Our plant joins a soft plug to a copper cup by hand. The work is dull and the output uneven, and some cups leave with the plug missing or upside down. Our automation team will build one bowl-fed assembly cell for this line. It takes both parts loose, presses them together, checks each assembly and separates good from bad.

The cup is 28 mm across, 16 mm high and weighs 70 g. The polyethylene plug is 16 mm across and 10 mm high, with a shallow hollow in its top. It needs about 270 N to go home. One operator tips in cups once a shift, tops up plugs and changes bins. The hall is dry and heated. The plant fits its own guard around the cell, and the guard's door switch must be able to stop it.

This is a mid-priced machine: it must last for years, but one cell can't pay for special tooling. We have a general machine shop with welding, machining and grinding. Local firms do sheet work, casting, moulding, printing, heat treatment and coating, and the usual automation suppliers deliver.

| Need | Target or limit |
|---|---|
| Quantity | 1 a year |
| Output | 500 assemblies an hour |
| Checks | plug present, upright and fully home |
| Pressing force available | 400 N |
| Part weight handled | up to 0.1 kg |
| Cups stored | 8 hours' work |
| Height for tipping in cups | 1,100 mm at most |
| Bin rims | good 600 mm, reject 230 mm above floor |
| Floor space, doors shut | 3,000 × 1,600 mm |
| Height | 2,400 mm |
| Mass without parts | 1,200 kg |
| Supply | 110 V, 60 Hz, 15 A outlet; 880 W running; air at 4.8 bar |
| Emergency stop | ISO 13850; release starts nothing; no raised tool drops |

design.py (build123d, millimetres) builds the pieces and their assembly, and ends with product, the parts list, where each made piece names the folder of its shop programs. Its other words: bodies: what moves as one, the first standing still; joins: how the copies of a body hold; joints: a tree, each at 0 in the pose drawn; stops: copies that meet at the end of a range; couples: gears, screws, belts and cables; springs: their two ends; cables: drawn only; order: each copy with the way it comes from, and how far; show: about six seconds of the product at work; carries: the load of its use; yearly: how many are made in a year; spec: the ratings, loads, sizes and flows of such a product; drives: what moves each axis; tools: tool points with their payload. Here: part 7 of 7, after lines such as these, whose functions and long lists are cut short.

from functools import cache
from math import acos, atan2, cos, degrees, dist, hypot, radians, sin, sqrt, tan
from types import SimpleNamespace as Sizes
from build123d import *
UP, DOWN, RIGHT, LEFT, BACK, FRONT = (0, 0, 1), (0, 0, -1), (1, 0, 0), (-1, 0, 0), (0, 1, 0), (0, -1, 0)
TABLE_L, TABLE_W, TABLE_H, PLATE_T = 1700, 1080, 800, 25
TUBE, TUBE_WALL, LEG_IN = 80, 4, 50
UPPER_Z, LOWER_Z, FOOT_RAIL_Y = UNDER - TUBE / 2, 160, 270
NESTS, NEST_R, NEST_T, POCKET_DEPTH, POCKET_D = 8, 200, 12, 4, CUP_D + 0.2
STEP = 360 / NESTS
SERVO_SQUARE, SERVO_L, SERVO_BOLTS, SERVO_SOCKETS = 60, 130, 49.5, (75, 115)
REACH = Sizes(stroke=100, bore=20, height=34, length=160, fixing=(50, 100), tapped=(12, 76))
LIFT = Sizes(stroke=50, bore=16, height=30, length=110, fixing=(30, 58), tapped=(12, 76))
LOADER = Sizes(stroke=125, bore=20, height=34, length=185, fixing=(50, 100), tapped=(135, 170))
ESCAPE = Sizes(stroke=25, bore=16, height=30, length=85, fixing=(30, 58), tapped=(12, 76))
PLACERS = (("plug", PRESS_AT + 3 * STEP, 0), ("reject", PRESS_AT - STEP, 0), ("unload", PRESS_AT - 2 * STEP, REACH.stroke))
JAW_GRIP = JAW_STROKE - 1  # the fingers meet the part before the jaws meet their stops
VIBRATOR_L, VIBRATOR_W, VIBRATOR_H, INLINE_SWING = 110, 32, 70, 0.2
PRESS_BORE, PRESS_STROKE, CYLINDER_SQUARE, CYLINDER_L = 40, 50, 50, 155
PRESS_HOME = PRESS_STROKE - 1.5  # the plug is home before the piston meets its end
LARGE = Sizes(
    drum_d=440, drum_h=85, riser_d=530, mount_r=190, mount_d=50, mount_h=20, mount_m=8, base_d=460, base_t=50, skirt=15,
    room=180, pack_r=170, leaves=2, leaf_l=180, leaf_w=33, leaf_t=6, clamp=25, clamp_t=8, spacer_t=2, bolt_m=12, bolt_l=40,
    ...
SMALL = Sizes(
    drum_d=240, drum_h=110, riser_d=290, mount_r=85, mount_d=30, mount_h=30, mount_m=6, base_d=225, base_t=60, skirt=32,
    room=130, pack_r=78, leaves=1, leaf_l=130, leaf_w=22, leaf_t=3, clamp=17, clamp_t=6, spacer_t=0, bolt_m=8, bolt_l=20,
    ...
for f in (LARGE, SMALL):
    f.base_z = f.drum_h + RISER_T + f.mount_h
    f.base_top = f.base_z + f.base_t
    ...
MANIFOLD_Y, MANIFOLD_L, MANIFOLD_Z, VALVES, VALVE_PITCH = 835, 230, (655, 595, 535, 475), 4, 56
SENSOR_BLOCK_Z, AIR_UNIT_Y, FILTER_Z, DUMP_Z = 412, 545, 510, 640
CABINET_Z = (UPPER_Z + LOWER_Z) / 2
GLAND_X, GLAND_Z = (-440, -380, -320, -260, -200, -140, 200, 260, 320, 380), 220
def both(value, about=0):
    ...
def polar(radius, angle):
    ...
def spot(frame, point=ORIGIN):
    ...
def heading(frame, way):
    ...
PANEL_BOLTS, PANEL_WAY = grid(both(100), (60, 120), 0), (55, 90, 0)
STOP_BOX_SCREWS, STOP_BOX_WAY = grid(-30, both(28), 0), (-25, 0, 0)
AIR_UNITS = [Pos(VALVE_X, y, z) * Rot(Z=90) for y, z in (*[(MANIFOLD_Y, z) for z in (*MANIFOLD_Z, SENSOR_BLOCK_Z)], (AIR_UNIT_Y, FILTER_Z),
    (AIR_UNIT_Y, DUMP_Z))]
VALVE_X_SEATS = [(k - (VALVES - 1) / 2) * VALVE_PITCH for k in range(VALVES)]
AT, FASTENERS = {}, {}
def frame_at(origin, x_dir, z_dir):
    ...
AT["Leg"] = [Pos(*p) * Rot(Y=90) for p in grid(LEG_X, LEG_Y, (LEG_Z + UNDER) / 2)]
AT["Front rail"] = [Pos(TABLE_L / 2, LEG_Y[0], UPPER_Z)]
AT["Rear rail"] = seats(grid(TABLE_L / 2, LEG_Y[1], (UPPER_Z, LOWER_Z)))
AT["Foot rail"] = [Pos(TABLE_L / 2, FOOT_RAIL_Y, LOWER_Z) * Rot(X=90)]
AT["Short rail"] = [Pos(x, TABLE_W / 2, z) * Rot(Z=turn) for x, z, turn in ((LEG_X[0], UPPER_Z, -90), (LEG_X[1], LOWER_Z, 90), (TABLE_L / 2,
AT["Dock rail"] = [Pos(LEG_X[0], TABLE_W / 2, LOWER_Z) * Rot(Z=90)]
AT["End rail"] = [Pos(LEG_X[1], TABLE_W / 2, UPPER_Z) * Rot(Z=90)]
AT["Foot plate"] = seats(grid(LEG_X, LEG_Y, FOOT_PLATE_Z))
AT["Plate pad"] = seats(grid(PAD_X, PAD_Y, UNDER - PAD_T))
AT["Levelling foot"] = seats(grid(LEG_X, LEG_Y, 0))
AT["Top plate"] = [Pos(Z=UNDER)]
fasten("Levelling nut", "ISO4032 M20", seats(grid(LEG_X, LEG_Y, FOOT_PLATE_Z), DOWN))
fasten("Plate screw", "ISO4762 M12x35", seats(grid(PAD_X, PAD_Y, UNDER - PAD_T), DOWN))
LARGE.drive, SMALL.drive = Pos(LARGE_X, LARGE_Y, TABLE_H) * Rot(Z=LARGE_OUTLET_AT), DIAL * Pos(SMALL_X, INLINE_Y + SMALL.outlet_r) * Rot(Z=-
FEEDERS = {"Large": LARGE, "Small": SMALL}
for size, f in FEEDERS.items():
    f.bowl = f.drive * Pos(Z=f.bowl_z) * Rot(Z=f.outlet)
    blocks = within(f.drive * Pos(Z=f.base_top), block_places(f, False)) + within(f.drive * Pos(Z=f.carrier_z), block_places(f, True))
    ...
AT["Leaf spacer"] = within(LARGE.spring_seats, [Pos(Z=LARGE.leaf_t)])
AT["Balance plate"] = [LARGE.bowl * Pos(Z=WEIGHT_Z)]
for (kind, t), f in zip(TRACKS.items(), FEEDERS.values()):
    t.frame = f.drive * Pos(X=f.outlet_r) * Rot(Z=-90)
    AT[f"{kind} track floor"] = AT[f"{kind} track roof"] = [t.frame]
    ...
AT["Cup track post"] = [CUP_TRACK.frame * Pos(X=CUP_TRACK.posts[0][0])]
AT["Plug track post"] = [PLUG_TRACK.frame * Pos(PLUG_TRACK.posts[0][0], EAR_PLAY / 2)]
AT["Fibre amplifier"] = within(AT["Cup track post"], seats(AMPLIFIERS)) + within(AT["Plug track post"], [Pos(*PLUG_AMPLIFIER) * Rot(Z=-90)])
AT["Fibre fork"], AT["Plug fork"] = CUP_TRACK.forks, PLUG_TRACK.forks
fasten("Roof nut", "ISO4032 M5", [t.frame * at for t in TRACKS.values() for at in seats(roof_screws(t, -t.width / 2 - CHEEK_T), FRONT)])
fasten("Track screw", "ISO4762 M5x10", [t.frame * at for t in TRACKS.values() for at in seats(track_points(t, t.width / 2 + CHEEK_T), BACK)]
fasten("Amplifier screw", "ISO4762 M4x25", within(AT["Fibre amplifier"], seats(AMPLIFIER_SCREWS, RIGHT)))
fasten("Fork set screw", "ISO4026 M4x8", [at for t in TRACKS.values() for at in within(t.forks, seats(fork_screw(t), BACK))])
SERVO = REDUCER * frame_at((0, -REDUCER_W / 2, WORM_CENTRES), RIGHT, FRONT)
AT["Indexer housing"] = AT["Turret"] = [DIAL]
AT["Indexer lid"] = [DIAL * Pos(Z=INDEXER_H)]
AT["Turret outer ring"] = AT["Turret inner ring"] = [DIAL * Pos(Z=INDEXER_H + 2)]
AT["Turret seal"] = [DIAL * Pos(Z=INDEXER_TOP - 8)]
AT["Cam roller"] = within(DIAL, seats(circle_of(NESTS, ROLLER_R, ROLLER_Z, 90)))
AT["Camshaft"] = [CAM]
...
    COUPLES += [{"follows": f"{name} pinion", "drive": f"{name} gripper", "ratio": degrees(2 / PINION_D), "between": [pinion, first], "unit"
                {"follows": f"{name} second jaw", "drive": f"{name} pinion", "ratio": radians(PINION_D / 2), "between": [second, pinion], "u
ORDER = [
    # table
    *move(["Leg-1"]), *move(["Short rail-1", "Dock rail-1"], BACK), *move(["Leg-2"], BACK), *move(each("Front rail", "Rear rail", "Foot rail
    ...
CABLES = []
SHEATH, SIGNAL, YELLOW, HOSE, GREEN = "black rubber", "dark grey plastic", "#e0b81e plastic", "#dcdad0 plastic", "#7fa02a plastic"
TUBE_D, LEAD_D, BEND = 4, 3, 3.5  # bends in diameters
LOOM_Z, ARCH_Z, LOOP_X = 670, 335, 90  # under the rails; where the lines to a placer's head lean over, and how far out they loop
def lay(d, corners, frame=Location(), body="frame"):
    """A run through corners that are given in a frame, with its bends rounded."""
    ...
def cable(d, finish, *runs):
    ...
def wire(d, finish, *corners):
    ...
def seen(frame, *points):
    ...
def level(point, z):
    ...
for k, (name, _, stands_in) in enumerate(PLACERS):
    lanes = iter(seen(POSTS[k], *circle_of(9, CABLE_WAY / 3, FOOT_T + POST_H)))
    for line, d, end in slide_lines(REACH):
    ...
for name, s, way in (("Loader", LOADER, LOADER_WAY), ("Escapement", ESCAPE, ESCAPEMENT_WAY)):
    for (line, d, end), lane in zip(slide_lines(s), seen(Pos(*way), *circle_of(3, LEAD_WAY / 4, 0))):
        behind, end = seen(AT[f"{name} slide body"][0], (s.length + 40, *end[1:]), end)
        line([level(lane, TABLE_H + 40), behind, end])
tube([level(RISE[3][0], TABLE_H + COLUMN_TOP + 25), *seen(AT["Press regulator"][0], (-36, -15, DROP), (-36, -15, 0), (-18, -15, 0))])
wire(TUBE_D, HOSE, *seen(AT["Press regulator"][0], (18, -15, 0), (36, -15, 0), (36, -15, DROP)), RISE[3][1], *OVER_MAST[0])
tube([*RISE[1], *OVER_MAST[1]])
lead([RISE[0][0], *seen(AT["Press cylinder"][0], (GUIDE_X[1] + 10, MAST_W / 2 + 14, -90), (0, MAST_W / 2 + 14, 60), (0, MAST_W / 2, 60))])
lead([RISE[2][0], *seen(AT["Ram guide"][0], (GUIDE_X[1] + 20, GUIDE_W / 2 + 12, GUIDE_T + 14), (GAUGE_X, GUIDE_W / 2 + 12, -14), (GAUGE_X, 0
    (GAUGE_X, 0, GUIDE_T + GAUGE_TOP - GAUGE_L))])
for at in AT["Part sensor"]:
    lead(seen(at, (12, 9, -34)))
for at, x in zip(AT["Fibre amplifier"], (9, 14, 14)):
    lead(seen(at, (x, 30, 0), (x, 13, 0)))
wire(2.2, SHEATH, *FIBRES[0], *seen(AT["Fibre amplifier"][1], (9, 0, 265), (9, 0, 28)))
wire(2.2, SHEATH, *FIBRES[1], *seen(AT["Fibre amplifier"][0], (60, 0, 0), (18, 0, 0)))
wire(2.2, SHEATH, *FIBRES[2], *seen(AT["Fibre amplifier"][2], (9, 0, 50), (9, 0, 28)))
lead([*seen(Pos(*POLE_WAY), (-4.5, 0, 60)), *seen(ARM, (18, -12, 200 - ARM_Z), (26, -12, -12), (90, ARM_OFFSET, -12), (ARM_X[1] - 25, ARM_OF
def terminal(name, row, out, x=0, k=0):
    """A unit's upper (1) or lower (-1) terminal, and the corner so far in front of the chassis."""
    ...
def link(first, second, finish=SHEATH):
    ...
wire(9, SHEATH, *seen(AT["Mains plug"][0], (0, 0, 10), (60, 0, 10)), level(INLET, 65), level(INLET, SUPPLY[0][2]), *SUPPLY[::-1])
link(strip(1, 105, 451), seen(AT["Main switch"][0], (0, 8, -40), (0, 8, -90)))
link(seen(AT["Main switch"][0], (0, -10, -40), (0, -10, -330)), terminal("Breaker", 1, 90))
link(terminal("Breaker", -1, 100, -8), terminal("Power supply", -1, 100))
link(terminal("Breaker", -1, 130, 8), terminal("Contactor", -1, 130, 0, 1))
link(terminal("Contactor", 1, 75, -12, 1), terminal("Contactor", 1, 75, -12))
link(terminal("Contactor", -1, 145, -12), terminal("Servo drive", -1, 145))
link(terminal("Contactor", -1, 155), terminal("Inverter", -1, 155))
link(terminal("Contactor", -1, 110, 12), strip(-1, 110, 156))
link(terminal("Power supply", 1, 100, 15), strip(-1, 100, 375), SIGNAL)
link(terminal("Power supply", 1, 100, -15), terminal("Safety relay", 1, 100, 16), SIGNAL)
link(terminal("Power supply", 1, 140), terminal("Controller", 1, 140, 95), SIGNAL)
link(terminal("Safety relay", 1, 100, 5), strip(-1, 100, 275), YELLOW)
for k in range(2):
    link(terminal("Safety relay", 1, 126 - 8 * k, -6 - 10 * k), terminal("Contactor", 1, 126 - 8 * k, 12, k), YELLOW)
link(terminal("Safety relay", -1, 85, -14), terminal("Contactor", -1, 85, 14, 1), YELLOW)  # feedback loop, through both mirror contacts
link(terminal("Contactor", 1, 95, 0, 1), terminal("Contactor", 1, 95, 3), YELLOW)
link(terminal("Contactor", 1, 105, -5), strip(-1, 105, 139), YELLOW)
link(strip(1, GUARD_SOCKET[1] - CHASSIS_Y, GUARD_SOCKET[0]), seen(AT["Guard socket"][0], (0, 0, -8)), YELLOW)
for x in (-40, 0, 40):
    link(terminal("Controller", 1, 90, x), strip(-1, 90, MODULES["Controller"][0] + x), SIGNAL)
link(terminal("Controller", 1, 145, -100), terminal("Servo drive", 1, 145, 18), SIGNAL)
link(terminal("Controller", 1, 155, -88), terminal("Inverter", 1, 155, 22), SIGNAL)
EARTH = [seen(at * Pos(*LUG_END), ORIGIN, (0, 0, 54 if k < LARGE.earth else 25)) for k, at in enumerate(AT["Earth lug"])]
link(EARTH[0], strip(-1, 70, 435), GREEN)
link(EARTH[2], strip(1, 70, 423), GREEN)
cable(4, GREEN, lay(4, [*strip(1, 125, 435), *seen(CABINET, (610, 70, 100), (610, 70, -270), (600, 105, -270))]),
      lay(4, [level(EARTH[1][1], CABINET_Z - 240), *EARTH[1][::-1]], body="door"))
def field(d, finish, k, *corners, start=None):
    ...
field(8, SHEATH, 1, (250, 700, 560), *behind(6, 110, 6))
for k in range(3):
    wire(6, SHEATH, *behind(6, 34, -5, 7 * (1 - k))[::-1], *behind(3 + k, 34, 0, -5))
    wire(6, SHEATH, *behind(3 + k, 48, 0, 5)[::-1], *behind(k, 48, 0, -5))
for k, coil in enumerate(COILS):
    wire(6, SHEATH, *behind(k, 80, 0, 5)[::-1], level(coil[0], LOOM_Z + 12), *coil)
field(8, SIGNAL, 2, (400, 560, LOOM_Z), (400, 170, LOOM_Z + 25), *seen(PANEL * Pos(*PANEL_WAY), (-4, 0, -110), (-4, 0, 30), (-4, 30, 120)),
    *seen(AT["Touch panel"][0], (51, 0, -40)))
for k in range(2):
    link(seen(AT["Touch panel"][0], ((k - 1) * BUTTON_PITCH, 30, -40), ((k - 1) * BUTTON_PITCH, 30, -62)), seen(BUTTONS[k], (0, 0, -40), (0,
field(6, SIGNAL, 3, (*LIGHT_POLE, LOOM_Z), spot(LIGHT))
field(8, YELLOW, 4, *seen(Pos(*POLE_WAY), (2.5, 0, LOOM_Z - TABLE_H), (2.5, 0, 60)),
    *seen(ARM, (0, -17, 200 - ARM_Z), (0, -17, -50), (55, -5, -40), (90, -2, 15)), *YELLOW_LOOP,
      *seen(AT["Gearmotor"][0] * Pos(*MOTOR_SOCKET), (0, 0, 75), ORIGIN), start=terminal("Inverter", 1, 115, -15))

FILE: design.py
for k, (d, side, z) in enumerate(zip((8, 6), (5, -5), SERVO_SOCKETS)):
    lane = spot(Pos(*SERVO_WAY), (0, side, 0))
    field(d, SHEATH, 5 + k, level(lane, LOOM_Z - 70), level(lane, TABLE_H + 20), *seen(SERVO, (-90, 0, z), (-SERVO_SQUARE / 2 - 14, 0, z)),
        start=terminal("Servo drive", 1, 115, 16 * k - 16))
field(8, SIGNAL, 7, (1480, 960, LOOM_Z), *seen(AT["Manifold"][0], (VALVE_X_SEATS[3], 50, 0), (VALVE_X_SEATS[3], 0, 0)))
field(6, YELLOW, 8, *seen(AT["Dump valve"][0], (-65, 50, 20), (-65, -30, 20), (-28, -30, 20)))
STOP_LANES = [spot(STOP * Pos(*STOP_BOX_WAY), (0, y, 0)) for y in both(3.3)]
field(6, YELLOW, 9, level(STOP_LANES[1], LOOM_Z + 40), STOP_LANES[1])
wire(6, YELLOW, STOP_LANES[0], level(STOP_LANES[0], LOOM_Z + 60), (1450, 215, LOOM_Z + 60), (950, 215, LOOM_Z + 15), (750, 215, LOOM_Z + 15),
     *seen(PANEL * Pos(*PANEL_WAY), (6, 0, -90), (6, 0, 30), (20, 45, 90)), *seen(BUTTONS[2], (0, 0, -70), (0, 0, -40)))
link(seen(BUTTONS[2], (-9, 0, -40), (-9, 0, -62)), seen(AT["Reset button"][0], (0, 0, -40), (0, 0, -90), (50, 10, -90)), YELLOW)
field(6, GREEN, 10, level(EARTH[3][0], CABINET_Z + GLAND_Z), EARTH[3][0])
wire(4, GREEN, EARTH[4][0], level(EARTH[4][0], LOOM_Z), *EARTH[5][::-1])
link(EARTH[10], EARTH[12], GREEN)
wire(4, GREEN, EARTH[11][0], level(EARTH[11][0], LOOM_Z), level(EARTH[13][1], LOWER_Z + TUBE), *EARTH[13][::-1])
for f in FEEDERS.values():
    link(EARTH[f.earth], EARTH[f.earth + 1], GREEN)

# Air supply; hose and fieldbus run from manifold to manifold at opposite ends
COIL_FROM, COIL_TO, COIL_D, COIL_TURNS = Vector(930, 480, 525), Vector(1515, 480, 455), 70, 8
COIL = Location(Plane(COIL_FROM, x_dir=BACK, z_dir=COIL_TO - COIL_FROM))
COIL_PITCH = (COIL_TO - COIL_FROM).length / COIL_TURNS
LOOP, LOOP_D, LOOP_PITCH = frame_at((1512, 490, 458), BACK, RIGHT), 100, 20  # the hose's last turn is wider


def turns(frame, d, pitch, first, last):
    return [["frame", spot(frame, (*polar(d / 2, a), pitch * a / 360)), heading(frame, (*polar(d / 2, a + 90), pitch / radians(360)))]
        for a in range(first, last + 1, 45)]


cable(8, YELLOW, lay(8, [*seen(AT["Air plug"][0], (0, 0, 9), (60, 0, 9)), (950, 1330, 15), (1440, 1330, 15), (1440, 1110, 90), (1440, 1110, LOOM_Z - 20),
                         (1440, 900, LOOM_Z - 50), (880, 560, 600)]),
      turns(COIL, COIL_D, COIL_PITCH, 90, 360 * COIL_TURNS - 135), turns(LOOP, LOOP_D, LOOP_PITCH, -45, 180),
      lay(8, [(1556, 448, 422), (1580, 454, 426), *seen(AT["Filter regulator"][0], (-75, -30, -16), (-28, -30, -16))]))
wire(8, SHEATH, *seen(AT["Filter regulator"][0], (28, -28, 0), (62, -28, 0)), *seen(AT["Dump valve"][0], (62, -28, -2), (28, -28, -2)))
wire(8, SHEATH, spot(AT["Dump valve"][0], (28, -12, 22)), spot(AT["Manifold"][0], (-MANIFOLD_L / 2, -12, DUMP_Z + 22 - MANIFOLD_Z[0])))
for k, (upper, lower) in enumerate(zip(AIR_UNITS, AIR_UNITS[1:5])):
    for d, finish, side in ((6, YELLOW, -(-1) ** k), (8, SHEATH, (-1) ** k))[:1 + (k < 3)]:
        end, bow = side * MANIFOLD_L / 2, side * (MANIFOLD_L / 2 + BEND * d + 2)
        wire(d, finish, *seen(upper, (end, -12, -1), (bow, -12, -1)), *seen(lower, (bow, -12, 1), (end, -12, 1)))

# ---------------------------------------------------------------- one cycle


def placers(part, plug, reject, unload):
    return {f"{name} {part}": value for (name, _, _), value in zip(PLACERS, (plug, reject, unload))}


DOWN_ALL, UP_ALL = placers("lift", *[LIFT.stroke] * 3), placers("lift", 0, 0, 0)
CYCLE = [
    ({"escapement": ESCAPE.stroke, "loader": LOADER.stroke, "reject reach": REACH.stroke}, 0.8),
    ({**DOWN_ALL, "press": PRESS_HOME}, 0.7),
    (placers("gripper", *[JAW_GRIP] * 3), 0.4),
    ({**UP_ALL, "press": 0, "loader": 0}, 0.7),
    ({**placers("reach", REACH.stroke, 0, -REACH.stroke), "escapement": 0}, 0.8),
    (DOWN_ALL, 0.7),
    (placers("gripper", 0, 0, 0), 0.4),
    (UP_ALL, 0.7),
    ({**placers("reach", 0, 0, 0), "dial": -STEP}, 0.8),
]
SHOW = [{"move": {**moves, "elevator": 150 * sum(s for _, s in CYCLE[:k + 1]), "large bowl": LARGE.swing * (-1) ** k, "small bowl": SMALL.swing * (-1) ** k,
                  "inline track": INLINE_SWING * (-1) ** k}, "seconds": seconds} for k, (moves, seconds) in enumerate(CYCLE)]

product = {
    "name": "Bowl-fed dial assembly cell",
    "yearly": 1,  # a special machine, built once to order
    "pieces": PIECES,
    "bodies": BODIES,
    "joins": JOINS,
    "joints": JOINTS,
    "stops": STOPS,
    "couples": COUPLES,
    "springs": SPRINGS,
    "drives": DRIVES,
    "tools": [{"on": f"Gripper body-{k + 1}", "at": spot(at, (0, 0, -30)), "payload_kg": 0.1} for k, at in enumerate(AT["Gripper body"])]
    + [{"on": "Nest-6", "at": spot(AT["Nest"][5], (0, 0, NEST_T)), "payload_kg": 1}],
    "cables": CABLES,
    "order": ORDER,
    "show": SHOW,
    "carries": [{"on": ["Hopper floor-1"], "newtons": 4120}],  # level full: 108 litres of copper cups, 420 kg
    "spec": {"grams": 940000, "volts": 110, "watts": 880,
             "loads": [{"on": "Press cylinder-1", "newtons": thrust(PRESS_BORE), "way": UP}, {"on": "Anvil-1", "newtons": thrust(PRESS_BORE), "way": DOWN}]},
}
